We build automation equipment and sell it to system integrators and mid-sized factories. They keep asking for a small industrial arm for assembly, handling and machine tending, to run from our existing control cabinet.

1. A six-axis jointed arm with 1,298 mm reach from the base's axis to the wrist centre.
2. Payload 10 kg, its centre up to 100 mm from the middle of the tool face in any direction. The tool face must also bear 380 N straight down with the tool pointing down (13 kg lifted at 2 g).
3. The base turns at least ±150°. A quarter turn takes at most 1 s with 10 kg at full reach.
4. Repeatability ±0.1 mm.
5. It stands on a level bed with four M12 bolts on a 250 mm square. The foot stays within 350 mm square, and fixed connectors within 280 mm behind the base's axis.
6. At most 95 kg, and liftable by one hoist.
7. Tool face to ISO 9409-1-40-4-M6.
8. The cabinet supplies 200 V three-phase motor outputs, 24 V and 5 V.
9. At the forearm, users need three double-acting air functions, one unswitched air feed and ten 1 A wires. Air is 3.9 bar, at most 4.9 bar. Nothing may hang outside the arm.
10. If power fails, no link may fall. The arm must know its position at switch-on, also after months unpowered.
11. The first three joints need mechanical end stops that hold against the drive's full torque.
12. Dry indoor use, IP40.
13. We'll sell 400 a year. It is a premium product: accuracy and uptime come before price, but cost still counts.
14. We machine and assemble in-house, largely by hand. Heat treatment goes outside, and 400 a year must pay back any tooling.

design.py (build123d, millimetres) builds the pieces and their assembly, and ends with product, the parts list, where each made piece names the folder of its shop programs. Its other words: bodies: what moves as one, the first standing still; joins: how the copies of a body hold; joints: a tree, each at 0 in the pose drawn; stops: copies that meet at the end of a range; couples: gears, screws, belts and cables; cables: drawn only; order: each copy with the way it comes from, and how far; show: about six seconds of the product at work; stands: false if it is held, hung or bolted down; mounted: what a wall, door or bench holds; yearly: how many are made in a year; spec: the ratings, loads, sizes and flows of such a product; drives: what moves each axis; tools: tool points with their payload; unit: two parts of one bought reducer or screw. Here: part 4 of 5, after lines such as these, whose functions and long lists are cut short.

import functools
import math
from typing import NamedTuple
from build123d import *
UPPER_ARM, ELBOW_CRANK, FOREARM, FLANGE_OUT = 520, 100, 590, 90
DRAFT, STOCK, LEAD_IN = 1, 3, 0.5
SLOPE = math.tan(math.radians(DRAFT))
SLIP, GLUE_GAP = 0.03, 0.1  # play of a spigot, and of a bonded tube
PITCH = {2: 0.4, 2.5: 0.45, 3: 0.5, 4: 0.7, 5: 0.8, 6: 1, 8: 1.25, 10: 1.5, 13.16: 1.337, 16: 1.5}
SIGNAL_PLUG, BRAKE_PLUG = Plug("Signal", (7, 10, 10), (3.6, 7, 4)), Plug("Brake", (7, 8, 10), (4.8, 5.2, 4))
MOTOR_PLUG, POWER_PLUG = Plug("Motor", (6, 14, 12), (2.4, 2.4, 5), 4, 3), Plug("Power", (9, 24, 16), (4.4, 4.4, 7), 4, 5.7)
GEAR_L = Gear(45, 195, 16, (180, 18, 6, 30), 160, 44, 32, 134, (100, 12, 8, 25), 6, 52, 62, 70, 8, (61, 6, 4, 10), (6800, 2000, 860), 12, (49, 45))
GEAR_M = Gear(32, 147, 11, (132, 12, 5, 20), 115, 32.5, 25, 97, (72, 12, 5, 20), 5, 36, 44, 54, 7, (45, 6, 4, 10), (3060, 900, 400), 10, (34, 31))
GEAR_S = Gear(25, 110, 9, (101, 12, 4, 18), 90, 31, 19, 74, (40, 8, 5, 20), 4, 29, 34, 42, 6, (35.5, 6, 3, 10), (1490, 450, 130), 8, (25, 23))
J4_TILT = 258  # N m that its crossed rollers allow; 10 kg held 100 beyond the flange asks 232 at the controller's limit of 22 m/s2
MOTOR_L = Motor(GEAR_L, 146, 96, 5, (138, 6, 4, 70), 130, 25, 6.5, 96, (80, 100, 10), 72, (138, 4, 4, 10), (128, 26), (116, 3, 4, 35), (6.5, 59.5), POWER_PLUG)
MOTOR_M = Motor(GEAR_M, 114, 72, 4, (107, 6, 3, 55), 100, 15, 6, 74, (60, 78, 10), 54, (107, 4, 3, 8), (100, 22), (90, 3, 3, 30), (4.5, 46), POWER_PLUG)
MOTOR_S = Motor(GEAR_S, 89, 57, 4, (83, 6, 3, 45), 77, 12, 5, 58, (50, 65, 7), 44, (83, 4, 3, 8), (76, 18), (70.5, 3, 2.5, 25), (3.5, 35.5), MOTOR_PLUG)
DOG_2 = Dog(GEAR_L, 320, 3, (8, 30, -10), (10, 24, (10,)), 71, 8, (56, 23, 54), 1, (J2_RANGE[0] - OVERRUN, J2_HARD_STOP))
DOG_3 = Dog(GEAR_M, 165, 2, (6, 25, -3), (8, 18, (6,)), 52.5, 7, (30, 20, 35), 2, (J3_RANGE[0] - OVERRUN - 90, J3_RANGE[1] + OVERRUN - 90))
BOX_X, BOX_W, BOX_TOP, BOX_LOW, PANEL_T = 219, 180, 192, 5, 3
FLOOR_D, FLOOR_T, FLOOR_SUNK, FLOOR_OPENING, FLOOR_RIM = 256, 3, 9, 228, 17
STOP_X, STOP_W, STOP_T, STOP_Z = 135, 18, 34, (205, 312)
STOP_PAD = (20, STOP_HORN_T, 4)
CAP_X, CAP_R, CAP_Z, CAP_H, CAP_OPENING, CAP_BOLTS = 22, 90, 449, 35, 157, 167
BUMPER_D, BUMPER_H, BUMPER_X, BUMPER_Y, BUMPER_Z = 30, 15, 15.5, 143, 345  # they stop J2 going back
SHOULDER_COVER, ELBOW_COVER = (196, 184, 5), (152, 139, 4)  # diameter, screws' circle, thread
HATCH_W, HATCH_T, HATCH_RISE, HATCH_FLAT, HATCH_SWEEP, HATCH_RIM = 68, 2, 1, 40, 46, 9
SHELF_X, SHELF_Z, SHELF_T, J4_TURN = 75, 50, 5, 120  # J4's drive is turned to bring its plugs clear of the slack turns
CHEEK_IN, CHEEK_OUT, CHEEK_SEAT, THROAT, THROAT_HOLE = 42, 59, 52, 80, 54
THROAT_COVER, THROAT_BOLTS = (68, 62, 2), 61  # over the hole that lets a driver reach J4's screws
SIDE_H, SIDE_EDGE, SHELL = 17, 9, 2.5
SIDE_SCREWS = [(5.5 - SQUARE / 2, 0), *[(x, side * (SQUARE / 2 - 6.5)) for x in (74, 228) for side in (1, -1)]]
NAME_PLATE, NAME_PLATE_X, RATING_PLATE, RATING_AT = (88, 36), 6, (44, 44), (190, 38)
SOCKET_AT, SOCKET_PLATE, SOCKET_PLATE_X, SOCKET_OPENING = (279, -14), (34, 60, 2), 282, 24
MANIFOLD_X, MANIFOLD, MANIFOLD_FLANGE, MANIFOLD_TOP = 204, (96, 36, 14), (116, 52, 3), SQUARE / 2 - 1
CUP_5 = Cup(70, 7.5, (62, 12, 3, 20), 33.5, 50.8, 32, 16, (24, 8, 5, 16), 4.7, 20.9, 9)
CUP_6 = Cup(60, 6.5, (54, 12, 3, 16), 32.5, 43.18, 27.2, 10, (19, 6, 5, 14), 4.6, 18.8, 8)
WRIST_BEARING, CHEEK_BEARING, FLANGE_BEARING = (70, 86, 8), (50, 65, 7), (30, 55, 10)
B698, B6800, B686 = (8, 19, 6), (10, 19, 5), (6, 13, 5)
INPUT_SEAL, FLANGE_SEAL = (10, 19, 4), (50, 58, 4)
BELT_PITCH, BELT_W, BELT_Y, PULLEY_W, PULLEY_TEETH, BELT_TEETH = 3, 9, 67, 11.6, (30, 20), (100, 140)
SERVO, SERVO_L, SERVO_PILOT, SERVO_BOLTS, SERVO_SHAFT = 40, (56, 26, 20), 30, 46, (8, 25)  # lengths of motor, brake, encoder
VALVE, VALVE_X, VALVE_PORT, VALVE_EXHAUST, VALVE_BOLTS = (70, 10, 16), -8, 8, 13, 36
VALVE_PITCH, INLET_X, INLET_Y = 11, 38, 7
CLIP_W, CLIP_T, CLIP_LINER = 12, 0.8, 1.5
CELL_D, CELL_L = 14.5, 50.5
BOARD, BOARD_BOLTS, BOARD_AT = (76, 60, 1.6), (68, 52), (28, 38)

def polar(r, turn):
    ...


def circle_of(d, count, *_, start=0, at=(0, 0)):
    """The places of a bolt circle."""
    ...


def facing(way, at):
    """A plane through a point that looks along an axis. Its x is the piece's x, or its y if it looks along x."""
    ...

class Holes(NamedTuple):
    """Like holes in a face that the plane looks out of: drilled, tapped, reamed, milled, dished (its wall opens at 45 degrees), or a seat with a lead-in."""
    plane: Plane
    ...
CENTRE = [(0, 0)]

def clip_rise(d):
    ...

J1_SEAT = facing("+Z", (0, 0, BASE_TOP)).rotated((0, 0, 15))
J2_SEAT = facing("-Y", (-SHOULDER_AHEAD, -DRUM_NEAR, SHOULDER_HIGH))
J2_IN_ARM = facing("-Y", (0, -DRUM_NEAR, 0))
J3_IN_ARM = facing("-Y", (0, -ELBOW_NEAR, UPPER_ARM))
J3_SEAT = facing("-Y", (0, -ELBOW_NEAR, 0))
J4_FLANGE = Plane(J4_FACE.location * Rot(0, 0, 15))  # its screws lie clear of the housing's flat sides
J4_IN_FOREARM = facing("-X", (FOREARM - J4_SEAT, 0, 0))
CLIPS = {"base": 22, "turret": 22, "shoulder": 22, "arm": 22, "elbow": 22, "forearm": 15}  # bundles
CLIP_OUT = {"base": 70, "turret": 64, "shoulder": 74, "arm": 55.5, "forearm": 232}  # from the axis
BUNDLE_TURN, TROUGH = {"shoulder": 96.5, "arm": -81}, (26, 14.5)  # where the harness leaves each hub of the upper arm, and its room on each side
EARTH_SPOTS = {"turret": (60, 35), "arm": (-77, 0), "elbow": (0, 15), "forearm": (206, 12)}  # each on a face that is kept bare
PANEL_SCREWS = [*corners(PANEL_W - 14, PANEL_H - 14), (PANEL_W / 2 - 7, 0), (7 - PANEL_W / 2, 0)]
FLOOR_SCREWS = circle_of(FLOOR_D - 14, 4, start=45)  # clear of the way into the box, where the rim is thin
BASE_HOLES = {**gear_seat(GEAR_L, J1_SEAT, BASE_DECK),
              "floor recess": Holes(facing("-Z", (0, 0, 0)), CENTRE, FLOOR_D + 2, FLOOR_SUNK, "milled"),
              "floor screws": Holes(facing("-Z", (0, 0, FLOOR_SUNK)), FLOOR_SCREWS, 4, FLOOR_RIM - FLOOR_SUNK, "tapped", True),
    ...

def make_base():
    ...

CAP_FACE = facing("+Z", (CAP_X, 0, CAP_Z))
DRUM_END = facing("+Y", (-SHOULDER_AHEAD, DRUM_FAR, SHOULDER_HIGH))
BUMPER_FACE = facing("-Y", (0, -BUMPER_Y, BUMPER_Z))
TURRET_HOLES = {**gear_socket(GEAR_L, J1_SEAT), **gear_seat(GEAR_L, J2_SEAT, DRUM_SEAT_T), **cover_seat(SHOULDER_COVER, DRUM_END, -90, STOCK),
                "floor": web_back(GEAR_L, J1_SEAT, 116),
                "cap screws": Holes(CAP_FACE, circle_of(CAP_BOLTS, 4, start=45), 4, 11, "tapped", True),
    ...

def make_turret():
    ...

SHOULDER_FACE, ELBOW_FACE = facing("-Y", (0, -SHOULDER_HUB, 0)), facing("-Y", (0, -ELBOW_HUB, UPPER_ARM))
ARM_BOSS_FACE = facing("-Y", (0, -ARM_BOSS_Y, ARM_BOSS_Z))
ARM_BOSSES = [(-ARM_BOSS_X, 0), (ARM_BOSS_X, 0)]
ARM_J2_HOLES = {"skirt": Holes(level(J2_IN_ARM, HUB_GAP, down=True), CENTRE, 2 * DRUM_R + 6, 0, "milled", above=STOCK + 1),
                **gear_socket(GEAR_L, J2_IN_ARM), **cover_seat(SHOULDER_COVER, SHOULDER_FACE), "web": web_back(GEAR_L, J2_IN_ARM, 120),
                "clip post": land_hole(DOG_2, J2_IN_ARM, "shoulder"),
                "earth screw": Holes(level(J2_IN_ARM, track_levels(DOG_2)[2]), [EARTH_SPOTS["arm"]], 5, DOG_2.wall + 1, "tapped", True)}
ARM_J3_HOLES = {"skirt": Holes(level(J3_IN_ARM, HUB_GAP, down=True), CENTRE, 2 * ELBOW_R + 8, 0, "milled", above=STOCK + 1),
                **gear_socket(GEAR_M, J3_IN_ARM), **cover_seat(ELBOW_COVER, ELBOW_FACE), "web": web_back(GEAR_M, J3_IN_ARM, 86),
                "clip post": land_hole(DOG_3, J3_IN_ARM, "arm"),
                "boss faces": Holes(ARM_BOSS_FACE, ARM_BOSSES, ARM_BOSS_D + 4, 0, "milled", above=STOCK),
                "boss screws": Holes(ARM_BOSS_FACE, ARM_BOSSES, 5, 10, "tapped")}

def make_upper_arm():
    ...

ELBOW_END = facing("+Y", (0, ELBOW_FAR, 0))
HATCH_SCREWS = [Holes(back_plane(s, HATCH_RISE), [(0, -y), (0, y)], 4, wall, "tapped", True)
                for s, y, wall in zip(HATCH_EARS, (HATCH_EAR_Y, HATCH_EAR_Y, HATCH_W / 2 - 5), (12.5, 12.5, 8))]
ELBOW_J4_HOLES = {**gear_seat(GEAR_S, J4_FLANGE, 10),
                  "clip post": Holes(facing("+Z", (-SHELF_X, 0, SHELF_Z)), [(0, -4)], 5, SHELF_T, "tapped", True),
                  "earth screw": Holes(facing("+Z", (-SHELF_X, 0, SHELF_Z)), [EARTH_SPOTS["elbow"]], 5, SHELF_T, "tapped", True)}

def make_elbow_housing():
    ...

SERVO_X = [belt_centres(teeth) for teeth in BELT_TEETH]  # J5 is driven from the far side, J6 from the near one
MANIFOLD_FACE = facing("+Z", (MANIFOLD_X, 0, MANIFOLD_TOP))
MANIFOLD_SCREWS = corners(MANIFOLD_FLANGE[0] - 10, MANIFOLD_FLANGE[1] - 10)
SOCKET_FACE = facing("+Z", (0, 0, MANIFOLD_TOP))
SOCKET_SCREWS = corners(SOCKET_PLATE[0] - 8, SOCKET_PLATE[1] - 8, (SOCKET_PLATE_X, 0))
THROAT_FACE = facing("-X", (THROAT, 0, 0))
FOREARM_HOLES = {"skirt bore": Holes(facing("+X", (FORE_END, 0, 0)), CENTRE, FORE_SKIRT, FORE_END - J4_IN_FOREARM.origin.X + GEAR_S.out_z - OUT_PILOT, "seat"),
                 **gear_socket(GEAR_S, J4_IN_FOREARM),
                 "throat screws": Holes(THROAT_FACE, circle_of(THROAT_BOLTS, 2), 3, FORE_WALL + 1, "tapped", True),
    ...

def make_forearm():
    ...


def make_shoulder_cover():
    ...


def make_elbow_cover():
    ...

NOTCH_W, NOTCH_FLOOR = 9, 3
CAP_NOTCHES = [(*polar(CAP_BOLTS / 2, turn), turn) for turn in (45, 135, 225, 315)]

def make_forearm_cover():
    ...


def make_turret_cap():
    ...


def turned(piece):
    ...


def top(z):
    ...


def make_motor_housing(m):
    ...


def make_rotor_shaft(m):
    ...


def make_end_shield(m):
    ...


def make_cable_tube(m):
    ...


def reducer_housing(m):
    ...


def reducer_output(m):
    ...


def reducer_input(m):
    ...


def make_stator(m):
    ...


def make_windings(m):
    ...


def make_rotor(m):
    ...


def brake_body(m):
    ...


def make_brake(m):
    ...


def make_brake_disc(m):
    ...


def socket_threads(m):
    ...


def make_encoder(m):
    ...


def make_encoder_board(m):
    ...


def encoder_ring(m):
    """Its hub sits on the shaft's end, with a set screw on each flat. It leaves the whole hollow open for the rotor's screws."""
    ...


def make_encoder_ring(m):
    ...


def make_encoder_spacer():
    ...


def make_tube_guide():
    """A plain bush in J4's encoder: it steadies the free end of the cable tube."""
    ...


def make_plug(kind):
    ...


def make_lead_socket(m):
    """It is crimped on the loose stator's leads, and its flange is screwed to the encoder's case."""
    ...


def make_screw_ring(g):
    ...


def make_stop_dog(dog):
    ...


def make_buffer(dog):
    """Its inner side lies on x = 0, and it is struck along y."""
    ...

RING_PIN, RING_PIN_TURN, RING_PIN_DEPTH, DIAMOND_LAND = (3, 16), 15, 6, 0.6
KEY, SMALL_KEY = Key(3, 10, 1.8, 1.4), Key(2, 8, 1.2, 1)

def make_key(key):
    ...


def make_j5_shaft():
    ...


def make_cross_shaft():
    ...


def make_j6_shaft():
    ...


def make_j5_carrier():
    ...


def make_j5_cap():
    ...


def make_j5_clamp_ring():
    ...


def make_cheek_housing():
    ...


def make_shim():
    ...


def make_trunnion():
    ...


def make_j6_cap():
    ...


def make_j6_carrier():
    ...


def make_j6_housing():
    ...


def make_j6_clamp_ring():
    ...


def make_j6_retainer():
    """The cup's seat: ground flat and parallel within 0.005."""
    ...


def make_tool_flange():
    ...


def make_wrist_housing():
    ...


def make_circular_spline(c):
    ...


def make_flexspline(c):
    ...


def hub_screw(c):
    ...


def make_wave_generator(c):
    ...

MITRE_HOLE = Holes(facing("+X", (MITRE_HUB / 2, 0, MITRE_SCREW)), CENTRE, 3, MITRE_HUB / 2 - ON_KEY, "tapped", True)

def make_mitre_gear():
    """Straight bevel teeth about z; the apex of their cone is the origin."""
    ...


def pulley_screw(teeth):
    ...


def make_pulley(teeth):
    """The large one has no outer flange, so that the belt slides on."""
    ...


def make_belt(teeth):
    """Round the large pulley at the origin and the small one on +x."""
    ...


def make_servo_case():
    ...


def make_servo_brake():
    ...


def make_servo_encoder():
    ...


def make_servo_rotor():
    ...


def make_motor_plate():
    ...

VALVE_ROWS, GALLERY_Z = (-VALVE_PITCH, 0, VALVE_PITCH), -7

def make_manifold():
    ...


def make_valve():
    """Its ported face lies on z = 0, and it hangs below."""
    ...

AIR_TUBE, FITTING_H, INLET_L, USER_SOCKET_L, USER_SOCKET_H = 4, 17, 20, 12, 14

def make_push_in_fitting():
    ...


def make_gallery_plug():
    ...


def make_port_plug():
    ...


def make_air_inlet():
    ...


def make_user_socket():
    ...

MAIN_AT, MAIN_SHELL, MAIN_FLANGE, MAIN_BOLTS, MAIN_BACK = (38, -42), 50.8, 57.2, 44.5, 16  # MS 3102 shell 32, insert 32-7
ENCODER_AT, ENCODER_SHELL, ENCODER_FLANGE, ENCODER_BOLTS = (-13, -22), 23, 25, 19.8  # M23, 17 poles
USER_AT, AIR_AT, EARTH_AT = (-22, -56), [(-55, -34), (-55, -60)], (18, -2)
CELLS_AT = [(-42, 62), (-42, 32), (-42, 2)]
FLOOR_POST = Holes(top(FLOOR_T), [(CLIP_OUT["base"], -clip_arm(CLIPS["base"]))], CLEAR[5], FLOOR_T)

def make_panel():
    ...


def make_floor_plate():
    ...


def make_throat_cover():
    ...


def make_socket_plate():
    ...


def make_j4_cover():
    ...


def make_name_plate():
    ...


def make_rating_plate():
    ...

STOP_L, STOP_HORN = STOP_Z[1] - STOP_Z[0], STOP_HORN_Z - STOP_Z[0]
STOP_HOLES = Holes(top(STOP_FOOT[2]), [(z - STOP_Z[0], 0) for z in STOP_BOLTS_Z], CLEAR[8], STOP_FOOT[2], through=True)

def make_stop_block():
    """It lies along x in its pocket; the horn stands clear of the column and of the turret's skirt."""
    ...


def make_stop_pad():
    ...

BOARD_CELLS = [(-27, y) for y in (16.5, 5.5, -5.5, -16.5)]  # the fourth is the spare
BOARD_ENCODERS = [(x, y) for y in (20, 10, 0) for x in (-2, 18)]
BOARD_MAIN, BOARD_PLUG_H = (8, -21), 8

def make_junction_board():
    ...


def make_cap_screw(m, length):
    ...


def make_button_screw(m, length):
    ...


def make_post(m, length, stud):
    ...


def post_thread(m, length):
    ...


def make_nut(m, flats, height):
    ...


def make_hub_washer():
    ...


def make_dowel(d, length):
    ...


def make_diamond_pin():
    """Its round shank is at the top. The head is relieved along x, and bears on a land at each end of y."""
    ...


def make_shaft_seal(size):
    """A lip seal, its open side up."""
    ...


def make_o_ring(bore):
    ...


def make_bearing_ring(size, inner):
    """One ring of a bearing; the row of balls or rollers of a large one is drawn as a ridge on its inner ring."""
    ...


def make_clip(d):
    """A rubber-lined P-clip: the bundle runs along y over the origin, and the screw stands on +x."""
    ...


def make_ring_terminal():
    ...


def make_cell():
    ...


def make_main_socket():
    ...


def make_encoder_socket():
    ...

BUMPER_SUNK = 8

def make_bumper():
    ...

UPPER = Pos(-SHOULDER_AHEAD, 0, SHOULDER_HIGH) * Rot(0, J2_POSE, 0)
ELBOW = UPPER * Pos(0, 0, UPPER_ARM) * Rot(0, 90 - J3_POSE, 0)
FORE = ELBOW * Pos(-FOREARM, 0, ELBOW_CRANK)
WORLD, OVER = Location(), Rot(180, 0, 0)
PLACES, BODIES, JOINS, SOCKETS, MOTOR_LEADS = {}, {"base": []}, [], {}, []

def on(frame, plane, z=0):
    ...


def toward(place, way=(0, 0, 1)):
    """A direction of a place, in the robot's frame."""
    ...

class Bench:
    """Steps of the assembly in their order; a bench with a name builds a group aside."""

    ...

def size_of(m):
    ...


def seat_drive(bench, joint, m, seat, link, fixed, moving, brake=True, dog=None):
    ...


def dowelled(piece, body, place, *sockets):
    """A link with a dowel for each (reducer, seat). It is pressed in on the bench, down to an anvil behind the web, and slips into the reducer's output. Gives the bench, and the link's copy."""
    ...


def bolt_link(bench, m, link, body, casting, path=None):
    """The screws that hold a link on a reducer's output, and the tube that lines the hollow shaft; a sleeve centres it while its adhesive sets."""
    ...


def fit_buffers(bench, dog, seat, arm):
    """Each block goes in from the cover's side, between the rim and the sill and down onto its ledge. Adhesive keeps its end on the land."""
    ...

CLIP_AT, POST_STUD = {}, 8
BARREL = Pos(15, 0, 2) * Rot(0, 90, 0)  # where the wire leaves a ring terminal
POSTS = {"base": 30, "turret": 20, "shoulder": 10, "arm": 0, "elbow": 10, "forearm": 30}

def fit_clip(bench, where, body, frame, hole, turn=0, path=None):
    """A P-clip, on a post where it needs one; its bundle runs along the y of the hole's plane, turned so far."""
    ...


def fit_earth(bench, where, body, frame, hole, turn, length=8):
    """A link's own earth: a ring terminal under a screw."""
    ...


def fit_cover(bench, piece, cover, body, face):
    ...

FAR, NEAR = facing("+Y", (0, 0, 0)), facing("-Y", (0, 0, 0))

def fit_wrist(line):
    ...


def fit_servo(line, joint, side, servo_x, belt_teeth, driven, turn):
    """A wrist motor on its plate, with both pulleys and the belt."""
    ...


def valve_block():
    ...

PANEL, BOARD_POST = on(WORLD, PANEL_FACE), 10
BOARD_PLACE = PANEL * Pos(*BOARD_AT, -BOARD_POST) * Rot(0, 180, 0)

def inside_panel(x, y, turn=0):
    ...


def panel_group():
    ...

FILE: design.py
def assemble():
    """The whole robot, from the base out."""
    line = Bench()
    j1, j2, j2_arm = on(WORLD, J1_SEAT), on(WORLD, J2_SEAT), on(UPPER, J2_IN_ARM)
    j3, j3_arm, j4, j4_fore = on(ELBOW, J3_SEAT), on(UPPER, J3_IN_ARM), on(ELBOW, J4_FLANGE) * Rot(0, 0, J4_TURN), on(FORE, J4_IN_FOREARM)
    base = line.put("Base", "base", WORLD)
    seat_drive(line, "J1", MOTOR_L, j1, j1, "base", "turret", brake=False)
    floor, plate = Bench("floor plate"), Pos(0, 0, FLOOR_SUNK - FLOOR_T)
    floor.put("Floor plate", "base", plate)
    fit_clip(floor, "base", "base", plate, FLOOR_POST, -90)
    floor.put("Nut M5", "base", plate * Pos(*FLOOR_POST.spots[0], 0) * OVER)
    line.mount(floor, WORLD, -1, 80)
    line.screw(4, 10, "base", plate * OVER, FLOOR_SCREWS, "Button screw")

    bench, turret = dowelled("Turret", "turret", WORLD, (GEAR_L, j1))
    line.mount(bench, j1, travel=60)
    bolt_link(line, MOTOR_L, j1, "turret", turret, [[0, 0, 30], [CAP_X, 0, 0], [0, 0, 140]])
    fit_clip(line, "turret", "turret", WORLD, TURRET_HOLES["clip post"], path=[(0, 0, 20), (0, -30, 0), (0, 0, 140)])
    fit_earth(line, "turret", "turret", WORLD, TURRET_HOLES["earth screw"], 90)
    stop = Plane(origin=(STOP_X, 0, STOP_Z[0]), x_dir=(0, 0, 1), z_dir=(1, 0, 0)).location
    block = line.put("Stop block", "base", stop)
    line.screw(8, 30, "base", on(stop, STOP_HOLES.plane), STOP_HOLES.spots)
    for way, side in (("+Y", 1), ("-Y", -1)):
        line.put("Stop pad", "base", on(stop, facing(way, (STOP_L - STOP_PAD[0] / 2 - 2, side * STOP_W / 2, STOP_T - STOP_PAD[1] / 2))), join=(block, "glue"))
    line.put("Bumper", "turret", *TURRET_HOLES["bumper screws"].places())
    line.screw(8, 20, "turret", on(WORLD, BUMPER_FACE, BUMPER_H - BUMPER_SUNK), TURRET_HOLES["bumper screws"].spots)

    seat_drive(line, "J2", MOTOR_L, j2, j2_arm, "turret", "upper arm", dog=DOG_2)
    bench, arm = dowelled("Upper arm", "upper arm", UPPER, (GEAR_L, j2_arm), (GEAR_M, j3_arm))
    line.mount(bench, j2, travel=110)
    bolt_link(line, MOTOR_L, j2_arm, "upper arm", arm)
    fit_buffers(line, DOG_2, j2_arm, arm)
    line.screw(5, 8, "upper arm", on(UPPER, ARM_BOSS_FACE), ARM_BOSSES)

    elbow = Bench("elbow")
    elbow.put("Elbow housing", "elbow", ELBOW)
    seat_drive(elbow, "J3", MOTOR_M, j3, j3_arm, "elbow", "upper arm", dog=DOG_3)
    seat_drive(elbow, "J4", MOTOR_S, j4, j4_fore, "elbow", "forearm")
    fit_earth(elbow, "elbow", "elbow", ELBOW, ELBOW_J4_HOLES["earth screw"], 0, 6)
    fit_clip(elbow, "elbow", "elbow", ELBOW, ELBOW_J4_HOLES["clip post"], 180)
    line.mount(elbow, j3, -1, 80)
    bolt_link(line, MOTOR_M, j3_arm, "upper arm", arm)
    fit_buffers(line, DOG_3, j3_arm, arm)
    fit_clip(line, "shoulder", "upper arm", UPPER, ARM_J2_HOLES["clip post"])
    fit_earth(line, "arm", "upper arm", UPPER, ARM_J2_HOLES["earth screw"], 90)
    fit_clip(line, "arm", "upper arm", UPPER, ARM_J3_HOLES["clip post"], path=[(0, 0, 12), (0, 15, 0), (0, 0, 90)])

    bench, forearm = dowelled("Forearm", "forearm", FORE, (GEAR_S, j4_fore))
    line.mount(bench, j4, travel=60)
    bolt_link(line, MOTOR_S, j4_fore, "forearm", forearm)
    line.put("Throat cover", "forearm", on(FORE, THROAT_FACE), travel=150)
    line.screw(3, 8, "forearm", on(FORE, THROAT_FACE, THROAT_COVER[2]), FOREARM_HOLES["throat screws"].spots, "Button screw", clear=140)
    fit_earth(line, "forearm", "forearm", FORE, FOREARM_HOLES["earth screw"], 90)
    fit_clip(line, "forearm", "forearm", FORE, FOREARM_HOLES["clip post"], -90, [(0, 0, 2), (-5, 0, 0), (0, 0, 90)])
    fit_wrist(line)
    fit_servo(line, "J5", FAR, SERVO_X[0], BELT_TEETH[0], "J5 input", 0)
    fit_servo(line, "J6", NEAR, SERVO_X[1], BELT_TEETH[1], "cross shaft", 180)
    line.mount(valve_block(), FORE, travel=60)
    line.screw(3, 8, "forearm", on(FORE, MANIFOLD_FACE, MANIFOLD_FLANGE[2]), MANIFOLD_SCREWS)
    bench, plate = Bench("socket plate"), on(FORE, SOCKET_FACE)
    bench.put("Socket plate", "forearm", plate)
    bench.put("User socket", "forearm", plate * Pos(*SOCKET_AT, SOCKET_PLATE[2]))
    bench.put("Panel nut", "forearm", plate * Pos(*SOCKET_AT, 0) * OVER)
    line.mount(bench, FORE, travel=40)
    line.screw(3, 6, "forearm", plate * Pos(0, 0, SOCKET_PLATE[2]), SOCKET_SCREWS)

    fit_earth(line, "base", "base", WORLD, BASE_HOLES["earth screw"], 90, 10)
    line.mount(panel_group(), PANEL, travel=60)
    line.screw(4, 8, "base", PANEL * Pos(0, 0, PANEL_T), PANEL_SCREWS, "Button screw")

    fit_cover(line, "Shoulder cover", SHOULDER_COVER, "upper arm", on(UPPER, SHOULDER_FACE))
    fit_cover(line, "Shoulder cover", SHOULDER_COVER, "turret", on(WORLD, DRUM_END) * Rot(0, 0, 180))
    fit_cover(line, "Elbow cover", ELBOW_COVER, "upper arm", on(UPPER, ELBOW_FACE))
    fit_cover(line, "Elbow cover", ELBOW_COVER, "elbow", on(ELBOW, ELBOW_END) * Rot(0, 0, 180))
    line.put("Turret cap", "turret", on(WORLD, CAP_FACE))
    line.screw(4, 10, "turret", on(WORLD, CAP_FACE, NOTCH_FLOOR), [n[:2] for n in CAP_NOTCHES], "Button screw", clear=90)
    line.put("J4 cover", "elbow", ELBOW)
    for holes in HATCH_SCREWS:
        line.screw(4, 8, "elbow", on(ELBOW, holes.plane, HATCH_T), holes.spots, "Button screw")
    for side in (FAR, NEAR):
        cover = line.put("Forearm cover", "forearm", on(FORE, side, CHEEK_OUT))
        line.screw(4, 10, "forearm", on(FORE, side, CHEEK_OUT + NOTCH_FLOOR), SIDE_SCREWS, "Button screw")
    line.put("Name plate", "forearm", on(FORE, NEAR, CHEEK_OUT + SIDE_H) * Pos(NAME_PLATE_X, 0, 0), join=(cover, "glue"))
    box_side = Pos(RATING_AT[0], (RATING_AT[1] + STOCK) * SLOPE - BOX_W / 2, RATING_AT[1]) * Rot(90 - DRAFT, 0, 0)
    line.put("Rating plate", "base", box_side, join=(base, "glue"))
    return line.steps


ORDER = assemble()


# ---------------------------------------------------------------- harness
# Through each joint and in each clip the loose strands run in a greased sleeve, which is left out
# diameter, and place across the bundle
STRANDS = {"air 1": (AIR_TUBE, -5.1, 0.1), "air 2": (AIR_TUBE, 2.1, 4.8), "user": (4.5, -2.1, 4.2), "valves": (3.5, -1.9, -5.2),
           "J2 power": (6.5, 2.9, -7), "J3 power": (5, 7.8, 2), "J4 power": (4, -5.5, 6.9), "J5 power": (4, 3.1, 0.9), "J6 power": (4, -0.9, 0),
           "J2 encoder": (3, 7.5, -5.5), "J3 encoder": (3, 7.5, -2.2), "J4 encoder": (3, -6.5, 3.5), "J5 encoder": (3, 4.4, -2.4), "J6 encoder": (3, -4.7, -3.4),
           "turret earth": (2.5, -9.4, 1.6), "arm earth": (2.5, -8.3, -4), "elbow earth": (2.5, 2, 8.9), "forearm earth": (2.5, 0.5, -3.1),
           "J1 power": (6.5, 2.7, -13.6), "J1 encoder": (3, -3, -10.5)}
# corners and radii of the two slack turns in the elbow housing that take up J4's twist, from its axis
COIL = [(-66, -35, 33, 30), (-78, 35, 33, 32), (-92, 35, -33, 32), (-96, -35, -33, 32), (-101, -35, 34, 32), (-106, 34, 34, 22), (-113, 34, -14, 20), (-134, 0, 0, 27)]
LOOP = [(80, -65, 0), (-100, -65, 45), (-100, 65, 45), (122, 65, 32), (122, 0, 32)]  # corners and radii of the slack that lets the panel come out by 150
EARTH_LOOP = [(160, 38, 84), (95, 56, 84), (95, 56, 135)]  # corners of that slack in the base's earth wire
BEND = 3.2  # diameters
COLOURS = {"air": "blue plastic", "power": "orange plastic", "encoder": "green plastic", "user": "grey plastic", "valves": "grey plastic", "earth": "yellow plastic"}


def at(frame, x, y, z):
    return (frame * Pos(x, y, z)).position


def bent(turns):
    """Where a run through (body, corner, radius) enters and leaves each bend: (body, point, heading)."""
    points = [turn[1] for turn in turns]
    headings = [(b - a).normalized() for a, b in zip(points, points[1:])]
    run = [(turns[0][0], points[0], headings[0])]
    for (body, corner, r), a, b in zip(turns[1:], headings, headings[1:]):
        back = r * math.tan(math.radians(a.get_angle(b)) / 2)
        run += [(body, corner - a * back, a), (body, corner + b * back, b)]
    return run + [(turns[-1][0], points[-1], headings[-1])]


def trunk():
    """The bundle's middle: once round the base, up through J1, across the turret, through J2, up the arm, through J3, round the coil, and through J4."""
    low, high = CLIP_AT["base"].Z, CLIP_AT["turret"].Z
    shoulder, arm, elbow = ((frame.inverse() * Pos(CLIP_AT[where])).position for frame, where in ((UPPER, "shoulder"), (UPPER, "arm"), (ELBOW, "elbow")))
    (x2, z2), (x3, z3), (x, z) = polar(112, BUNDLE_TURN["shoulder"]), polar(100, BUNDLE_TURN["arm"]), polar(40, math.degrees(math.atan2(elbow.Z, elbow.X)))
    return bent([*[("base", Vector(*spot, low), r) for *spot, r in LOOP],
                 ("base", Vector(0, 0, low), 45), ("turret", Vector(0, 0, high), 32), ("turret", Vector(0, 105, high), 30),
                 ("turret", at(UPPER, 0, 70, 0), 34), ("upper arm", at(UPPER, 0, shoulder.Y, 0), 30), ("upper arm", at(UPPER, x2, shoulder.Y, z2), 150),
                 ("upper arm", at(UPPER, 0, -165, UPPER_ARM / 2), 150), ("upper arm", at(UPPER, x3, arm.Y, UPPER_ARM + z3), 150),
                 ("upper arm", at(UPPER, 0, arm.Y, UPPER_ARM), 27), ("elbow", at(ELBOW, 0, 71, 0), 28),
                 ("elbow", at(ELBOW, x, 71, z), 28), ("elbow", at(ELBOW, elbow.X, elbow.Y + 21, elbow.Z), 30), ("elbow", at(ELBOW, elbow.X, COIL[0][1], elbow.Z), 24),
                 *[("elbow", at(ELBOW, u, v, ELBOW_CRANK + w), r) for u, v, w, r in COIL], ("forearm", at(FORE, CLIP_OUT["forearm"] - CLIP_W / 2, 0, 0), 0)])


def strand(name):
    _, across, up = STRANDS[name]
    run, side, last = [], Vector(0, 1, 0), Vector(-1, 0, 0)
    for body, point, heading in trunk():
        if last.get_angle(heading) > 0.01:
            side = side.rotate(Axis((0, 0, 0), last.cross(heading)), last.get_angle(heading))
        run.append((body, point + side * across + heading.cross(side) * up, heading))
        last = heading
    return run


def link(body, d, start, end, leads=(20, 20), via=()):
    """A run between two (point, heading), straight for so far at each end."""
    (a, out), (b, into) = start, end
    return bent([(body, p, BEND * d) for p in (a, a + out * leads[0], *via, b - into * leads[1], b)])


def out_of(place):
    return place.position, toward(place)


def into(place):
    return place.position, -toward(place)


def cable(d, finish, run):
    return {"d": d, "finish": finish, "through": [[body, list(point), list(heading)] for body, point, heading in run]}


def on_board(x, y):
    return BOARD_PLACE * Pos(x, y, BOARD[2] + BOARD_PLUG_H)


def harness():
    pins = [inside_panel(x, y) * Pos(0, 0, MAIN_BACK - PANEL_T) for x, y in circle_of(32, 7, at=MAIN_AT, start=90)]
    user = inside_panel(*USER_AT) * Pos(0, 0, USER_SOCKET_L - PANEL_T)
    earths = [inside_panel(x, y) * Pos(0, 0, MAIN_BACK - PANEL_T) for x, y in circle_of(10, 4, at=MAIN_AT)]
    sources = {"user": user * Pos(2.5, 0, 0), "valves": user * Pos(-2.5, 0, 0), **{f"{where} earth": pin for where, pin in zip(EARTH_SPOTS, earths)},
               **{f"air {k + 1}": inside_panel(*spot) * Pos(0, 0, INLET_L - PANEL_T) for k, spot in enumerate(AIR_AT)},
               **{f"J{k + 1} power": pins[k + 1] for k in range(6)}, **{f"J{k + 1} encoder": on_board(*spot) for k, spot in enumerate(BOARD_ENCODERS)}}
    coil = FORE * Pos(MANIFOLD_X + VALVE_X + VALVE[0] / 2 - 7, 0, MANIFOLD_TOP - MANIFOLD[2] - VALVE[2] / 2)
    ends = {**SOCKETS, "user": ("forearm", FORE * Pos(*SOCKET_AT, MANIFOLD_TOP + SOCKET_PLATE[2] - USER_SOCKET_L) * OVER),
            "valves": ("forearm", on(coil, FAR, VALVE_PITCH + VALVE[1] / 2 - 0.3))}
    # the trunk's points that a cable keeps, and the straight ends of its branch; each branch but J1's two leaves it behind its own link's clip
    branches = {"J1 encoder": (5, (20, 25)), "J1 power": (7, (45, 35)), "turret earth": (14, (14, 22)), "J2 power": (15, (45, 28)), "J2 encoder": (15, (75, 25)),
                "arm earth": (19, (64, 14)), "J3 power": (34, (17, 16)), "J3 encoder": (34, (10, 14)),
                "elbow earth": (34, (8, 24)), "J4 power": (34, (13, 15)), "J4 encoder": (34, (10, 16)),
                "air 1": (None, (16, 14)), "air 2": (None, (16, 14)), "user": (None, (20, 25)), "valves": (None, (14, 17)), "forearm earth": (None, (14, 10))}
    # corners of the branches that pass the coil, and of those that turn back behind a clip
    corners_of = {"arm earth": (UPPER, (10, -198, 93), (10, -231, 86), (-60, -231, 55)), "elbow earth": (ELBOW, (-30, -19, 78)),
                  "J3 power": (ELBOW, (-12, -28, 68), (-12, 67, 68), (36, 83.5, 22)), "J3 encoder": (ELBOW, (-4, -21, 61), (-4, 68, 66)),
                  "J4 power": (ELBOW, (-76, -24, 94), (-104, -2, 84)), "J4 encoder": (ELBOW, (-78, -21, 84), (-112, -18, 94)),
                  "air 1": (FORE, (210, 35, 6), (242, 35, 10)), "air 2": (FORE, (210, -35, 2), (242, -35, 10)), "user": (FORE, (206, -36, -14), (279, -36, -14)),
                  "valves": (FORE, (208, 33, 12)), "forearm earth": (FORE, (206, 37, -10))}
    cables = []
    for name, (d, *_) in STRANDS.items():
        run, (body, plug) = strand(name), ends[name]
        count, leads = branches.get(name, (None, None))
        run, (frame, *via) = run[:count], corners_of.get(name, (WORLD,))
        if leads is None:  # the wrist motors' cables pass under the J6 motor
            heading = toward(FORE, (-1, 0, 0))
            under_servo = plug.position - heading * max(SERVO_X[1] + SERVO / 2 + 1 - (FORE.inverse() * plug).position.X, 0)
            run += link(body, d, run[-1][1:], (under_servo, heading), (9, 9))[1:] + [(body, *into(plug))]
        else:
            run += link(body, d, run[-1][1:], into(plug), leads, [at(frame, *corner) for corner in via])[1:]
        head = link("base", d, out_of(sources[name]), run[0][1:], (30, 30))
        cables.append(cable(d, next(c for use, c in COLOURS.items() if use in name), head[:-1] + run))
    for joint in ("J2", "J3", "J4", "J5", "J6"):  # the brake's pair leaves the power cable at its plug, and goes round the joint's axis or under the other cables
        (body, power), brake = SOCKETS[f"{joint} power"], SOCKETS[f"{joint} brake"][1]
        middle = (at(power, 0, 0, 8) + at(brake, 0, 0, 8)) / 2
        via = [middle + toward(FORE, (0, 0, -9))] if body == "forearm" else [middle + (toward(power, (1, 0, 0)) + toward(brake, (1, 0, 0))) * 14]
        cables.append(cable(2, "red plastic", link(body, 2, out_of(power * Pos(0, 5, 0)), into(brake), (8, 8), via)))
    link_out = inside_panel(*ENCODER_AT) * Pos(0, 0, MAIN_BACK - PANEL_T)
    cables.append(cable(6, COLOURS["encoder"], link("base", 6, out_of(link_out), into(on_board(*BOARD_MAIN)), (28, 22))))
    cables.append(cable(2.5, COLOURS["earth"], link("base", 2.5, out_of(pins[0]), into(inside_panel(*EARTH_AT) * BARREL), (27, 13))))
    cables.append(cable(2.5, COLOURS["earth"], link("base", 2.5, out_of(pins[0] * Pos(2.5, 0, 0)), into(SOCKETS["base earth"][1]), (12, 25), [Vector(*corner) for corner in EARTH_LOOP])))
    cables += [cable(d, "black rubber", [(body, *out_of(root)), (body, *into(socket))]) for body, d, root, socket in MOTOR_LEADS]
    for (x, y), spot in zip(CELLS_AT, BOARD_CELLS):
        plus = on(inside_panel(x, y, -90), facing("-Y", (0, -CELL_L / 2, clip_rise(CELL_D))))
        cables.append(cable(2, "red plastic", link("base", 2, out_of(plus), into(on_board(*spot)), (7, 14), [plus.position + toward(plus) * 7 + Vector(-25, 0, 0)])))
    for a, b in zip(VALVE_ROWS, VALVE_ROWS[1:]):  # from valve to valve
        low = [coil * Pos(shift, y, 1 - VALVE[2] / 2) * OVER for shift, y in ((3, a), (-3, b))]
        cables.append(cable(1.5, COLOURS["valves"], link("forearm", 1.5, out_of(low[0]), into(low[1]), (6, 6))))
    return cables


# ---------------------------------------------------------------- the pieces' list
WHITE = "#e9e8e3 paint"


def made(name, material, finish):
    return {name: {"folder": name.lower().replace(" ", "_"), "material": material, "finish": finish}}


def bought(name, sold_as, material, finish, grams=None, threads=(), **more):
    return {name: {"bought": sold_as, "material": material, "finish": finish, **({"grams": grams} if grams else {}), **({"threads": list(threads)} if threads else {}), **more}}


def tapped(*patterns):
    return [{"male": False, "d": h.d, "pitch": PITCH[h.d], "from": list(p.position), "to": list(at(p, 0, 0, -h.depth))} for h in patterns if h.kind == "tapped" for p in h.places()]


def stud(d, length):
    return [{"male": True, "d": d, "pitch": PITCH[d], "from": [0, 0, 0], "to": [0, 0, -length]}]


HOLLOW_DRIVES = {"J1": (MOTOR_L, 100, 353), "J2": (MOTOR_L, 160, 402), "J3": (MOTOR_M, 100, 178), "J4": (MOTOR_S, 80, 63)}  # ratio, rated N m
MOTOR_RATINGS = {MOTOR_L: (1500, 5, 8), MOTOR_M: (750, 2.4, 4), MOTOR_S: (300, 0.95, 1.3)}  # W, N m, and the brake's N m
CUP_DRIVES = {"J5": (CUP_5, 20, 80, 34, (130, 56, 84)), "J6": (CUP_6, 17, 50, 16, (75, 30, 45))}  # size, ratio, rated N m, grams
BEARING_NAMES = {B698: "BEARING 698", B6800: "BEARING 6800", B686: "BEARING 686", FLANGE_BEARING: "crossed roller bearing 30 x 55 x 10, sealed"}
PLUG_NAMES = {POWER_PLUG: "keyed power plug, 4 poles at 5.7 mm, 600 V 26 A", MOTOR_PLUG: "keyed motor plug, 4 poles at 3 mm, 250 V 5 A",
              BRAKE_PLUG: "keyed brake plug, 2 poles, 50 V 3 A", SIGNAL_PLUG: "keyed encoder plug, 6 poles, 50 V 1 A"}
STANDARD_NAMES = {"Screw": "ISO4762", "Button screw": "ISO7380", "Set screw": "ISO4026", "Dowel": "ISO2338", "O-ring": "ORING", "Washer": "ISO7089", "Nut": "ISO4032"}

def pieces():
    listed = {}
    for names, material, finish in (
            (("Base", "Turret", "Upper arm", "Elbow housing", "Forearm"), "aluminium A356", WHITE),  # heat treated to T6 before they are machined
            (("Wrist housing",), "aluminium 6061-T6", WHITE),
            (("Shoulder cover", "Elbow cover", "J4 cover", "Throat cover", "Socket plate"), "aluminium 5052-H32", WHITE),
            (("Forearm cover", "Turret cap"), "ABS", "#e9e8e3 plastic"),
            (("Panel",), "galvanised steel DX51D", WHITE),
            (("Floor plate",), "steel DC01", WHITE),
            (("Motor plate", "Stop block"), "mild steel S235", "zinc steel"),
            (("Stop dog size 45", "Stop dog size 32"), "steel C45", "zinc steel"),
            (("Name plate",), "aluminium 5052-H32", "#8f9bb0 paint"),
            (("Rating plate",), "aluminium 5052-H32", "aluminium"),
            (("Manifold", "J5 carrier", "J5 cap", "Cheek housing", "Trunnion", "J6 cap", "Encoder spacer"), "aluminium 6061-T6", "aluminium"),
            (("J6 carrier", "J6 housing"), "aluminium 6061-T6", "black paint"),
            (("J5 clamp ring", "J6 clamp ring", "J6 retainer", "J5 shaft", "J6 shaft", "Cross shaft"), "steel C45", "steel"),
            (("Tool flange",), "steel C45", "blackened steel"),
            (("Junction board",), "FR4", "green plastic")):
        for name in names:
            listed |= made(name, material, finish)
    for m, (watts, torque, holding) in MOTOR_RATINGS.items():
        size = size_of(m)
        motor = f"frameless AC servo motor {m.stator} x {m.stack}, 200 V, {watts} W, {torque} N m"
        brake, encoder = f"spring-applied brake {holding} N m, 24 V, bore {m.bearing[0] - 1} with two flats", f"hollow absolute multi-turn encoder, 17 bit, 5 V, bore {m.gear.tube[0] + 3}"
        for name in ("Motor housing", "End shield", "Cable tube"):
            listed |= made(f"{name} {size}", "aluminium 6061-T6", "aluminium")
        listed |= made(f"Rotor shaft {size}", "steel C45", "steel") | made(f"Screw ring {size}", "steel C45", "steel")
        listed |= bought(f"Stator {size}", motor, "laminated silicon steel", "steel") | bought(f"Windings {size}", motor, "copper, potted", "copper")
        listed |= bought(f"Rotor {size}", motor, "steel ring with neodymium magnets", "nickel")
        listed |= bought(f"Brake {size}", brake, "steel", "zinc steel", threads=tapped(*brake_body(m).holes.values())) | bought(f"Brake disc {size}", brake, "steel", "blackened steel")
        listed |= bought(f"Lead socket {size}", f"flanged crimp socket for a {PLUG_NAMES[m.plug]}", "PA6", "white plastic")
        listed |= bought(f"Encoder {size}", encoder, "aluminium", "black paint", threads=tapped(socket_threads(m))) | bought(f"Encoder board {size}", encoder, "FR4", "green plastic")
        listed |= bought(f"Encoder ring {size}", encoder, "aluminium", "chrome", threads=tapped(*encoder_ring(m).holes.values()))
    for joint, (m, ratio, rated) in HOLLOW_DRIVES.items():
        g = m.gear
        unit = f"strain wave reducer, sealed hollow unit {g.size}{' of the high torque series' * (joint == 'J3')} with crossed roller bearing{f' for {J4_TILT} N m of tilt' * (joint == 'J4')}, {ratio}:1, {rated} N m"
        for part, piece, grams in zip(("housing", "output", "input"), (reducer_housing(m), reducer_output(m), reducer_input(m)), g.grams):
            listed |= bought(f"{joint} reducer {part}", unit, "alloy steel", "steel", grams, tapped(*piece.holes.values()))
    for joint, (c, size, ratio, rated, grams) in CUP_DRIVES.items():
        unit = f"strain wave reducer, cup component set {size}, {ratio}:1, {rated} N m"
        listed |= bought(f"{joint} circular spline", unit, "cast iron", "grey steel", grams[0]) | bought(f"{joint} flexspline", unit, "alloy steel", "steel", grams[1])
        listed |= bought(f"{joint} wave generator", unit, "bearing steel", "steel", grams[2], tapped(hub_screw(c)))
    servo = "AC servo motor 40 square, 200 V, 100 W, 0.32 N m, with 24 V brake, absolute encoder and a keyway in its shaft"
    for part, material, finish, grams in (("case", "aluminium", "black paint", 330), ("brake", "steel", "zinc steel", 190), ("encoder", "PBT-GF30", "black plastic", 40), ("rotor", "steel", "steel", 110)):
        listed |= bought(f"Servo {part}", servo, material, finish, grams)
    for teeth, flanges in zip(PULLEY_TEETH, ("one flange", "two flanges")):
        listed |= bought(f"Pulley {teeth} teeth", f"toothed pulley with {flanges}, 3 mm pitch, {teeth} teeth, 9 wide, bore 8 with keyway", "aluminium", "aluminium", threads=tapped(pulley_screw(teeth)))
    for joint, teeth in zip(("J5", "J6"), BELT_TEETH):
        listed |= bought(f"{joint} belt", f"timing belt HTD 3M, 9 wide, endless, {teeth * BELT_PITCH} long", "rubber", "black rubber", flexible=True)
    for length in set(POSTS.values()) - {0}:
        listed |= bought(f"Post M5x{length}", f"hexagon standoff M5 x {length} + {POST_STUD}", "brass", "brass", threads=stud(5, POST_STUD) + tapped(post_thread(5, length)))
    for name, d in [(f"P-clip {d} mm", d) for d in set(CLIPS.values())] + [("Cell clip", int(CELL_D))]:
        listed |= bought(name, f"P-clip {d} mm, rubber-lined steel band {CLIP_W} wide, M5", "steel", "zinc steel", round(d / 2.2))
    listed |= bought("Board post", f"hexagon standoff M3 x {BOARD_POST} + {PANEL_T}", "brass", "brass", threads=stud(3, PANEL_T) + tapped(post_thread(3, BOARD_POST)))
    listed |= bought("Mitre gear", "mitre gear, module 1, 20 teeth, bore 8 with keyway, hardened", "steel", "blackened steel", threads=tapped(MITRE_HOLE))
    for name, key in (("Key", KEY), ("Small key", SMALL_KEY)):
        listed |= bought(name, f"parallel key DIN 6885 A {key.width} x {key.width} x {key.length}", "steel", "steel")
    for kind, sold_as in PLUG_NAMES.items():
        listed |= bought(f"{kind.name} plug", sold_as, "PA6", "white plastic")
    for size in (INPUT_SEAL, FLANGE_SEAL):
        listed |= bought("Shaft seal {}x{}x{}".format(*size), "radial shaft seal {} x {} x {}, NBR".format(*size), "rubber", "black rubber")
    for dog in (DOG_2, DOG_3):
        listed |= bought(f"Buffer size {dog.gear.size}", "urethane buffer block {} x {} x {}, 95 Shore A".format(*dog.buffer), "rubber", "black rubber")
    listed |= bought("Stop pad", "urethane pad {} x {} x {}, 90 Shore A".format(*STOP_PAD), "rubber", "#ddd8c4 rubber")
    listed |= bought("Tube guide", "flanged polymer plain bush 25 x 28 x 7", "acetal (POM)", "white plastic")
    listed |= bought("Diamond pin", f"diamond locating pin, hardened and ground: shank {RING_PIN[0]} p6 x {RING_PIN_DEPTH}, head {RING_PIN[0] - SLIP} x {RING_PIN[1] - RING_PIN_DEPTH}", "steel", "steel")
    listed |= bought("Hub washer", "large washer ISO 7093, M3", "steel", "zinc steel")
    listed |= bought("Valve", "5/2 double-solenoid air valve, 10 wide, 24 V 0.5 W, with its gasket", "aluminium", "grey plastic", 30)
    listed |= bought("Push-in fitting", f"push-in fitting M5, {AIR_TUBE} mm tube", "brass", "nickel", threads=stud(5, 4))
    listed |= bought("Port plug", "screw plug M5 with seal", "brass", "nickel", threads=stud(5, 4))
    listed |= bought("Gallery plug", "headless screw plug M5 x 4, precoated with thread sealant", "steel", "zinc steel", threads=stud(5, 4))
    listed |= bought("Air inlet", f"bulkhead fitting M16, G 1/4 to {AIR_TUBE} mm tube", "brass", "nickel", threads=stud(16, INLET_L))
    listed |= bought("User socket", "circular socket M16, 19 poles, 1 A, with dust cap", "zinc", "black plastic", 22, stud(16, USER_SOCKET_L))
    listed |= bought("Panel nut", "panel nut M16 x 1.5", "brass", "nickel", threads=tapped(Holes(top(3), CENTRE, 16, 3, "tapped")))
    listed |= bought("Main socket", "flanged circular socket MS 3102, insert 32-7, 500 V: 7 contacts of 23 A (41 A peak), 28 of 13 A (22 A peak)", "aluminium", "aluminium", 130)
    listed |= bought("Encoder socket", "flanged circular socket M23, 17 poles, screened", "zinc", "nickel", 45)
    listed |= bought("Ring terminal", "ring terminal M5, 2.5 mm2", "copper", "tin")
    listed |= bought("Cell", "lithium thionyl chloride primary cell AA, 3.6 V, with lead and plug", "steel", "#6a3fa0 plastic", 18)
    listed |= bought("Bumper", "urethane buffer 30 x 15 with bonded steel washer, M8", "rubber", "black rubber")
    listed |= bought("Shim", "bearing shim 65 x 60, chosen from 0.1 to 0.5 thick", "steel", "steel")
    for name in PLACES:
        kind, _, size = name.rpartition(" ")
        if kind in STANDARD_NAMES:
            listed[name] = {"bought": f"{STANDARD_NAMES[kind]} {size}", **({"finish": "zinc steel"} if kind in ("Screw", "Button screw") else {})}
        elif name.startswith("Bearing"):
            size = tuple(map(int, name.split()[1].split("x")))
            closed = "shielded" if size in (MOTOR_L.bearing, MOTOR_M.bearing) else "sealed"
            listed |= bought(name, BEARING_NAMES.get(size, "thin section ball bearing {} x {} x {}, {}".format(*size, closed)), "bearing steel", "steel")
    return listed


def hinge(name, parent, moves, place, travel=None):
    return {"name": name, "type": "hinge", "on": parent, "moves": moves, "at": list(place.position), "axis": list(toward(place)), **({"range": travel} if travel else {})}


def placed(name, shape):
    return [place * shape for place in PLACES[name]]


if __name__ == "__main__":
    assembly = Compound(children=[
        *placed("Base", make_base()),  # Base
        *placed("Motor housing size 45", make_motor_housing(MOTOR_L)),  # Motor housing size 45
        *placed("Rotor shaft size 45", make_rotor_shaft(MOTOR_L)),  # Rotor shaft size 45
        *placed("End shield size 45", make_end_shield(MOTOR_L)),  # End shield size 45
        *placed("Encoder spacer", make_encoder_spacer()),  # Encoder spacer
        *placed("Turret", make_turret()),  # Turret
        *placed("Screw ring size 45", make_screw_ring(GEAR_L)),  # Screw ring size 45
        *placed("Cable tube size 45", make_cable_tube(MOTOR_L)),  # Cable tube size 45
        *placed("Stop block", make_stop_block()),  # Stop block
        *placed("Stop dog size 45", make_stop_dog(DOG_2)),  # Stop dog size 45
        *placed("Upper arm", make_upper_arm()),  # Upper arm
        *placed("Elbow housing", make_elbow_housing()),  # Elbow housing
        *placed("Motor housing size 32", make_motor_housing(MOTOR_M)),  # Motor housing size 32
        *placed("Rotor shaft size 32", make_rotor_shaft(MOTOR_M)),  # Rotor shaft size 32
        *placed("End shield size 32", make_end_shield(MOTOR_M)),  # End shield size 32
        *placed("Stop dog size 32", make_stop_dog(DOG_3)),  # Stop dog size 32
        *placed("Motor housing size 25", make_motor_housing(MOTOR_S)),  # Motor housing size 25
        *placed("Rotor shaft size 25", make_rotor_shaft(MOTOR_S)),  # Rotor shaft size 25
        *placed("End shield size 25", make_end_shield(MOTOR_S)),  # End shield size 25
        *placed("Screw ring size 32", make_screw_ring(GEAR_M)),  # Screw ring size 32
        *placed("Cable tube size 32", make_cable_tube(MOTOR_M)),  # Cable tube size 32
        *placed("Forearm", make_forearm()),  # Forearm
        *placed("Screw ring size 25", make_screw_ring(GEAR_S)),  # Screw ring size 25
        *placed("Cable tube size 25", make_cable_tube(MOTOR_S)),  # Cable tube size 25
        *placed("Throat cover", make_throat_cover()),  # Throat cover
        *placed("Wrist housing", make_wrist_housing()),  # Wrist housing
        *placed("J5 clamp ring", make_j5_clamp_ring()),  # J5 clamp ring
        *placed("J5 carrier", make_j5_carrier()),  # J5 carrier
        *placed("J5 shaft", make_j5_shaft()),  # J5 shaft
        *placed("J5 cap", make_j5_cap()),  # J5 cap
        *placed("Trunnion", make_trunnion()),  # Trunnion
        *placed("Cross shaft", make_cross_shaft()),  # Cross shaft
        *placed("Cheek housing", make_cheek_housing()),  # Cheek housing
        *placed("Tool flange", make_tool_flange()),  # Tool flange
        *placed("J6 housing", make_j6_housing()),  # J6 housing
        *placed("J6 retainer", make_j6_retainer()),  # J6 retainer
        *placed("J6 clamp ring", make_j6_clamp_ring()),  # J6 clamp ring
        *placed("J6 carrier", make_j6_carrier()),  # J6 carrier
        *placed("J6 shaft", make_j6_shaft()),  # J6 shaft
        *placed("J6 cap", make_j6_cap()),  # J6 cap
        *placed("Motor plate", make_motor_plate()),  # Motor plate
        *placed("Manifold", make_manifold()),  # Manifold
        *placed("Socket plate", make_socket_plate()),  # Socket plate
        *placed("Floor plate", make_floor_plate()),  # Floor plate
        *placed("Panel", make_panel()),  # Panel
        *placed("Junction board", make_junction_board()),  # Junction board
        *placed("Shoulder cover", make_shoulder_cover()),  # Shoulder cover
        *placed("Elbow cover", make_elbow_cover()),  # Elbow cover
        *placed("Turret cap", make_turret_cap()),  # Turret cap
        *placed("J4 cover", make_j4_cover()),  # J4 cover
        *placed("Forearm cover", make_forearm_cover()),  # Forearm cover
        *placed("Name plate", make_name_plate()),  # Name plate
        *placed("Rating plate", make_rating_plate()),  # Rating plate
        *placed("J1 reducer housing", turned(reducer_housing(MOTOR_L))),  # J1 reducer housing
        *placed("J1 reducer output", turned(reducer_output(MOTOR_L))),  # J1 reducer output
        *placed("J1 reducer input", turned(reducer_input(MOTOR_L))),  # J1 reducer input
        *placed("Stator size 45", make_stator(MOTOR_L)),  # Stator size 45
        *placed("Windings size 45", make_windings(MOTOR_L)),  # Windings size 45
        *placed("Rotor size 45", make_rotor(MOTOR_L)),  # Rotor size 45
        *placed("Bearing 80x100x10 outer ring", make_bearing_ring(MOTOR_L.bearing, inner=False)),  # Bearing 80x100x10 outer ring
        *placed("Bearing 80x100x10 inner ring", make_bearing_ring(MOTOR_L.bearing, inner=True)),  # Bearing 80x100x10 inner ring
        *placed("Encoder ring size 45", make_encoder_ring(MOTOR_L)),  # Encoder ring size 45
        *placed("Encoder size 45", make_encoder(MOTOR_L)),  # Encoder size 45
        *placed("Encoder board size 45", make_encoder_board(MOTOR_L)),  # Encoder board size 45
        *placed("Lead socket size 45", make_lead_socket(MOTOR_L)),  # Lead socket size 45
        *placed("Power plug", make_plug(POWER_PLUG)),  # Power plug
        *placed("Motor plug", make_plug(MOTOR_PLUG)),  # Motor plug
        *placed("Brake plug", make_plug(BRAKE_PLUG)),  # Brake plug
        *placed("Signal plug", make_plug(SIGNAL_PLUG)),  # Signal plug
        *placed("Post M5x20", make_post(5, 20, POST_STUD)),  # Post M5x20
        *placed("P-clip 22 mm", make_clip(22)),  # P-clip 22 mm
        *placed("Ring terminal", make_ring_terminal()),  # Ring terminal
        *placed("Bumper", make_bumper()),  # Bumper
        *placed("Stop pad", make_stop_pad()),  # Stop pad
        *placed("Buffer size 45", make_buffer(DOG_2)),  # Buffer size 45
        *placed("Buffer size 32", make_buffer(DOG_3)),  # Buffer size 32
        *placed("J2 reducer housing", turned(reducer_housing(MOTOR_L))),  # J2 reducer housing
        *placed("J2 reducer output", turned(reducer_output(MOTOR_L))),  # J2 reducer output
        *placed("J2 reducer input", turned(reducer_input(MOTOR_L))),  # J2 reducer input
        *placed("Brake size 45", make_brake(MOTOR_L)),  # Brake size 45
        *placed("Brake disc size 45", make_brake_disc(MOTOR_L)),  # Brake disc size 45
        *placed("J3 reducer housing", turned(reducer_housing(MOTOR_M))),  # J3 reducer housing
        *placed("J3 reducer output", turned(reducer_output(MOTOR_M))),  # J3 reducer output
        *placed("J3 reducer input", turned(reducer_input(MOTOR_M))),  # J3 reducer input
        *placed("Stator size 32", make_stator(MOTOR_M)),  # Stator size 32
        *placed("Windings size 32", make_windings(MOTOR_M)),  # Windings size 32
        *placed("Rotor size 32", make_rotor(MOTOR_M)),  # Rotor size 32
        *placed("Bearing 60x78x10 outer ring", make_bearing_ring(MOTOR_M.bearing, inner=False)),  # Bearing 60x78x10 outer ring
        *placed("Bearing 60x78x10 inner ring", make_bearing_ring(MOTOR_M.bearing, inner=True)),  # Bearing 60x78x10 inner ring
        *placed("Brake size 32", make_brake(MOTOR_M)),  # Brake size 32
        *placed("Brake disc size 32", make_brake_disc(MOTOR_M)),  # Brake disc size 32
        *placed("Encoder ring size 32", make_encoder_ring(MOTOR_M)),  # Encoder ring size 32
        *placed("Encoder size 32", make_encoder(MOTOR_M)),  # Encoder size 32
        *placed("Encoder board size 32", make_encoder_board(MOTOR_M)),  # Encoder board size 32
        *placed("Lead socket size 32", make_lead_socket(MOTOR_M)),  # Lead socket size 32
        *placed("J4 reducer housing", turned(reducer_housing(MOTOR_S))),  # J4 reducer housing
        *placed("J4 reducer output", turned(reducer_output(MOTOR_S))),  # J4 reducer output
        *placed("J4 reducer input", turned(reducer_input(MOTOR_S))),  # J4 reducer input
        *placed("Stator size 25", make_stator(MOTOR_S)),  # Stator size 25
        *placed("Windings size 25", make_windings(MOTOR_S)),  # Windings size 25
        *placed("Rotor size 25", make_rotor(MOTOR_S)),  # Rotor size 25
        *placed("Brake size 25", make_brake(MOTOR_S)),  # Brake size 25
        *placed("Brake disc size 25", make_brake_disc(MOTOR_S)),  # Brake disc size 25
        *placed("Encoder ring size 25", make_encoder_ring(MOTOR_S)),  # Encoder ring size 25
        *placed("Encoder size 25", make_encoder(MOTOR_S)),  # Encoder size 25
        *placed("Encoder board size 25", make_encoder_board(MOTOR_S)),  # Encoder board size 25
        *placed("Lead socket size 25", make_lead_socket(MOTOR_S)),  # Lead socket size 25
        *placed("Tube guide", make_tube_guide()),  # Tube guide
        *placed("Post M5x10", make_post(5, 10, POST_STUD)),  # Post M5x10
        *placed("P-clip 15 mm", make_clip(15)),  # P-clip 15 mm
        *placed("Post M5x30", make_post(5, 30, POST_STUD)),  # Post M5x30
        *placed("Bearing 70x86x8 outer ring", make_bearing_ring(WRIST_BEARING, inner=False)),  # Bearing 70x86x8 outer ring
        *placed("Bearing 70x86x8 inner ring", make_bearing_ring(WRIST_BEARING, inner=True)),  # Bearing 70x86x8 inner ring
        *placed("J5 flexspline", make_flexspline(CUP_5)),  # J5 flexspline
        *placed("Bearing 6x13x5 outer ring", make_bearing_ring(B686, inner=False)),  # Bearing 6x13x5 outer ring
        *placed("Bearing 6x13x5 inner ring", make_bearing_ring(B686, inner=True)),  # Bearing 6x13x5 inner ring
        *placed("J5 circular spline", make_circular_spline(CUP_5)),  # J5 circular spline
        *placed("Key", make_key(KEY)),  # Key
        *placed("Small key", make_key(SMALL_KEY)),  # Small key
        *placed("J5 wave generator", make_wave_generator(CUP_5)),  # J5 wave generator
        *placed("Bearing 10x19x5 outer ring", make_bearing_ring(B6800, inner=False)),  # Bearing 10x19x5 outer ring
        *placed("Bearing 10x19x5 inner ring", make_bearing_ring(B6800, inner=True)),  # Bearing 10x19x5 inner ring
        *placed("Shaft seal 10x19x4", make_shaft_seal(INPUT_SEAL)),  # Shaft seal 10x19x4
        *placed("Bearing 8x19x6 outer ring", make_bearing_ring(B698, inner=False)),  # Bearing 8x19x6 outer ring
        *placed("Bearing 8x19x6 inner ring", make_bearing_ring(B698, inner=True)),  # Bearing 8x19x6 inner ring
        *placed("Mitre gear", make_mitre_gear()),  # Mitre gear
        *placed("Bearing 50x65x7 outer ring", make_bearing_ring(CHEEK_BEARING, inner=False)),  # Bearing 50x65x7 outer ring
        *placed("Bearing 50x65x7 inner ring", make_bearing_ring(CHEEK_BEARING, inner=True)),  # Bearing 50x65x7 inner ring
        *placed("Shim", make_shim()),  # Shim
        *placed("Bearing 30x55x10 outer ring", make_bearing_ring(FLANGE_BEARING, inner=False)),  # Bearing 30x55x10 outer ring
        *placed("Bearing 30x55x10 inner ring", make_bearing_ring(FLANGE_BEARING, inner=True)),  # Bearing 30x55x10 inner ring
        *placed("J6 flexspline", make_flexspline(CUP_6)),  # J6 flexspline
        *placed("J6 circular spline", make_circular_spline(CUP_6)),  # J6 circular spline
        *placed("J6 wave generator", make_wave_generator(CUP_6)),  # J6 wave generator
        *placed("Diamond pin", make_diamond_pin()),  # Diamond pin
        *placed("Hub washer", make_hub_washer()),  # Hub washer
        *placed("Shaft seal 50x58x4", make_shaft_seal(FLANGE_SEAL)),  # Shaft seal 50x58x4
        *placed("Servo case", make_servo_case()),  # Servo case
        *placed("Servo brake", make_servo_brake()),  # Servo brake
        *placed("Servo encoder", make_servo_encoder()),  # Servo encoder
        *placed("Servo rotor", make_servo_rotor()),  # Servo rotor
        *placed("Pulley 20 teeth", make_pulley(20)),  # Pulley 20 teeth
        *placed("Pulley 30 teeth", make_pulley(30)),  # Pulley 30 teeth
        *placed("J5 belt", make_belt(BELT_TEETH[0])),  # J5 belt
        *placed("J6 belt", make_belt(BELT_TEETH[1])),  # J6 belt
        *placed("Gallery plug", make_gallery_plug()),  # Gallery plug
        *placed("Valve", make_valve()),  # Valve
        *placed("Push-in fitting", make_push_in_fitting()),  # Push-in fitting
        *placed("Port plug", make_port_plug()),  # Port plug
        *placed("User socket", make_user_socket()),  # User socket
        *placed("Main socket", make_main_socket()),  # Main socket
        *placed("Encoder socket", make_encoder_socket()),  # Encoder socket
        *placed("Air inlet", make_air_inlet()),  # Air inlet
        *placed("Panel nut", make_nut(16, 19, 3)),  # Panel nut
        *placed("Cell clip", make_clip(CELL_D)),  # Cell clip
        *placed("Cell", make_cell()),  # Cell
        *placed("Board post", make_post(3, BOARD_POST, PANEL_T)),  # Board post
        *placed("Button screw M3x8", make_button_screw(3, 8)),  # Button screw M3x8
        *placed("Button screw M4x8", make_button_screw(4, 8)),  # Button screw M4x8
        *placed("Button screw M4x10", make_button_screw(4, 10)),  # Button screw M4x10
        *placed("Button screw M5x6", make_button_screw(5, 6)),  # Button screw M5x6
        *placed("Button screw M5x8", make_button_screw(5, 8)),  # Button screw M5x8
        *placed("Button screw M5x10", make_button_screw(5, 10)),  # Button screw M5x10
        *placed("Dowel 3x16", make_dowel(3, 16)),  # Dowel 3x16
        *placed("Dowel 4x12", make_dowel(4, 12)),  # Dowel 4x12
        *placed("Dowel 5x15", make_dowel(5, 15)),  # Dowel 5x15
        *placed("Dowel 6x18", make_dowel(6, 18)),  # Dowel 6x18
        *placed("Dowel 8x18", make_dowel(8, 18)),  # Dowel 8x18
        *placed("Dowel 10x24", make_dowel(10, 24)),  # Dowel 10x24
        *placed("Nut M5", make_nut(5, 8, 4.7)),  # Nut M5
        *placed("O-ring 54x1.5", make_o_ring(54)),  # O-ring 54x1.5
        *placed("O-ring 55x1.5", make_o_ring(55)),  # O-ring 55x1.5
        *placed("O-ring 60x1.5", make_o_ring(60)),  # O-ring 60x1.5
        *placed("O-ring 90x1.5", make_o_ring(90)),  # O-ring 90x1.5
        *placed("O-ring 115x1.5", make_o_ring(115)),  # O-ring 115x1.5
        *placed("O-ring 160x1.5", make_o_ring(160)),  # O-ring 160x1.5
        *placed("Screw M2x20", make_cap_screw(2, 20)),  # Screw M2x20
        *placed("Screw M2.5x8", make_cap_screw(2.5, 8)),  # Screw M2.5x8
        *placed("Screw M2.5x25", make_cap_screw(2.5, 25)),  # Screw M2.5x25
        *placed("Screw M3x6", make_cap_screw(3, 6)),  # Screw M3x6
        *placed("Screw M3x8", make_cap_screw(3, 8)),  # Screw M3x8
        *placed("Screw M3x10", make_cap_screw(3, 10)),  # Screw M3x10
        *placed("Screw M3x16", make_cap_screw(3, 16)),  # Screw M3x16
        *placed("Screw M3x20", make_cap_screw(3, 20)),  # Screw M3x20
        *placed("Screw M3x25", make_cap_screw(3, 25)),  # Screw M3x25
        *placed("Screw M3x30", make_cap_screw(3, 30)),  # Screw M3x30
        *placed("Screw M3x45", make_cap_screw(3, 45)),  # Screw M3x45
        *placed("Screw M3x55", make_cap_screw(3, 55)),  # Screw M3x55
        *placed("Screw M4x10", make_cap_screw(4, 10)),  # Screw M4x10
        *placed("Screw M4x14", make_cap_screw(4, 14)),  # Screw M4x14
        *placed("Screw M4x18", make_cap_screw(4, 18)),  # Screw M4x18
        *placed("Screw M4x25", make_cap_screw(4, 25)),  # Screw M4x25
        *placed("Screw M4x30", make_cap_screw(4, 30)),  # Screw M4x30
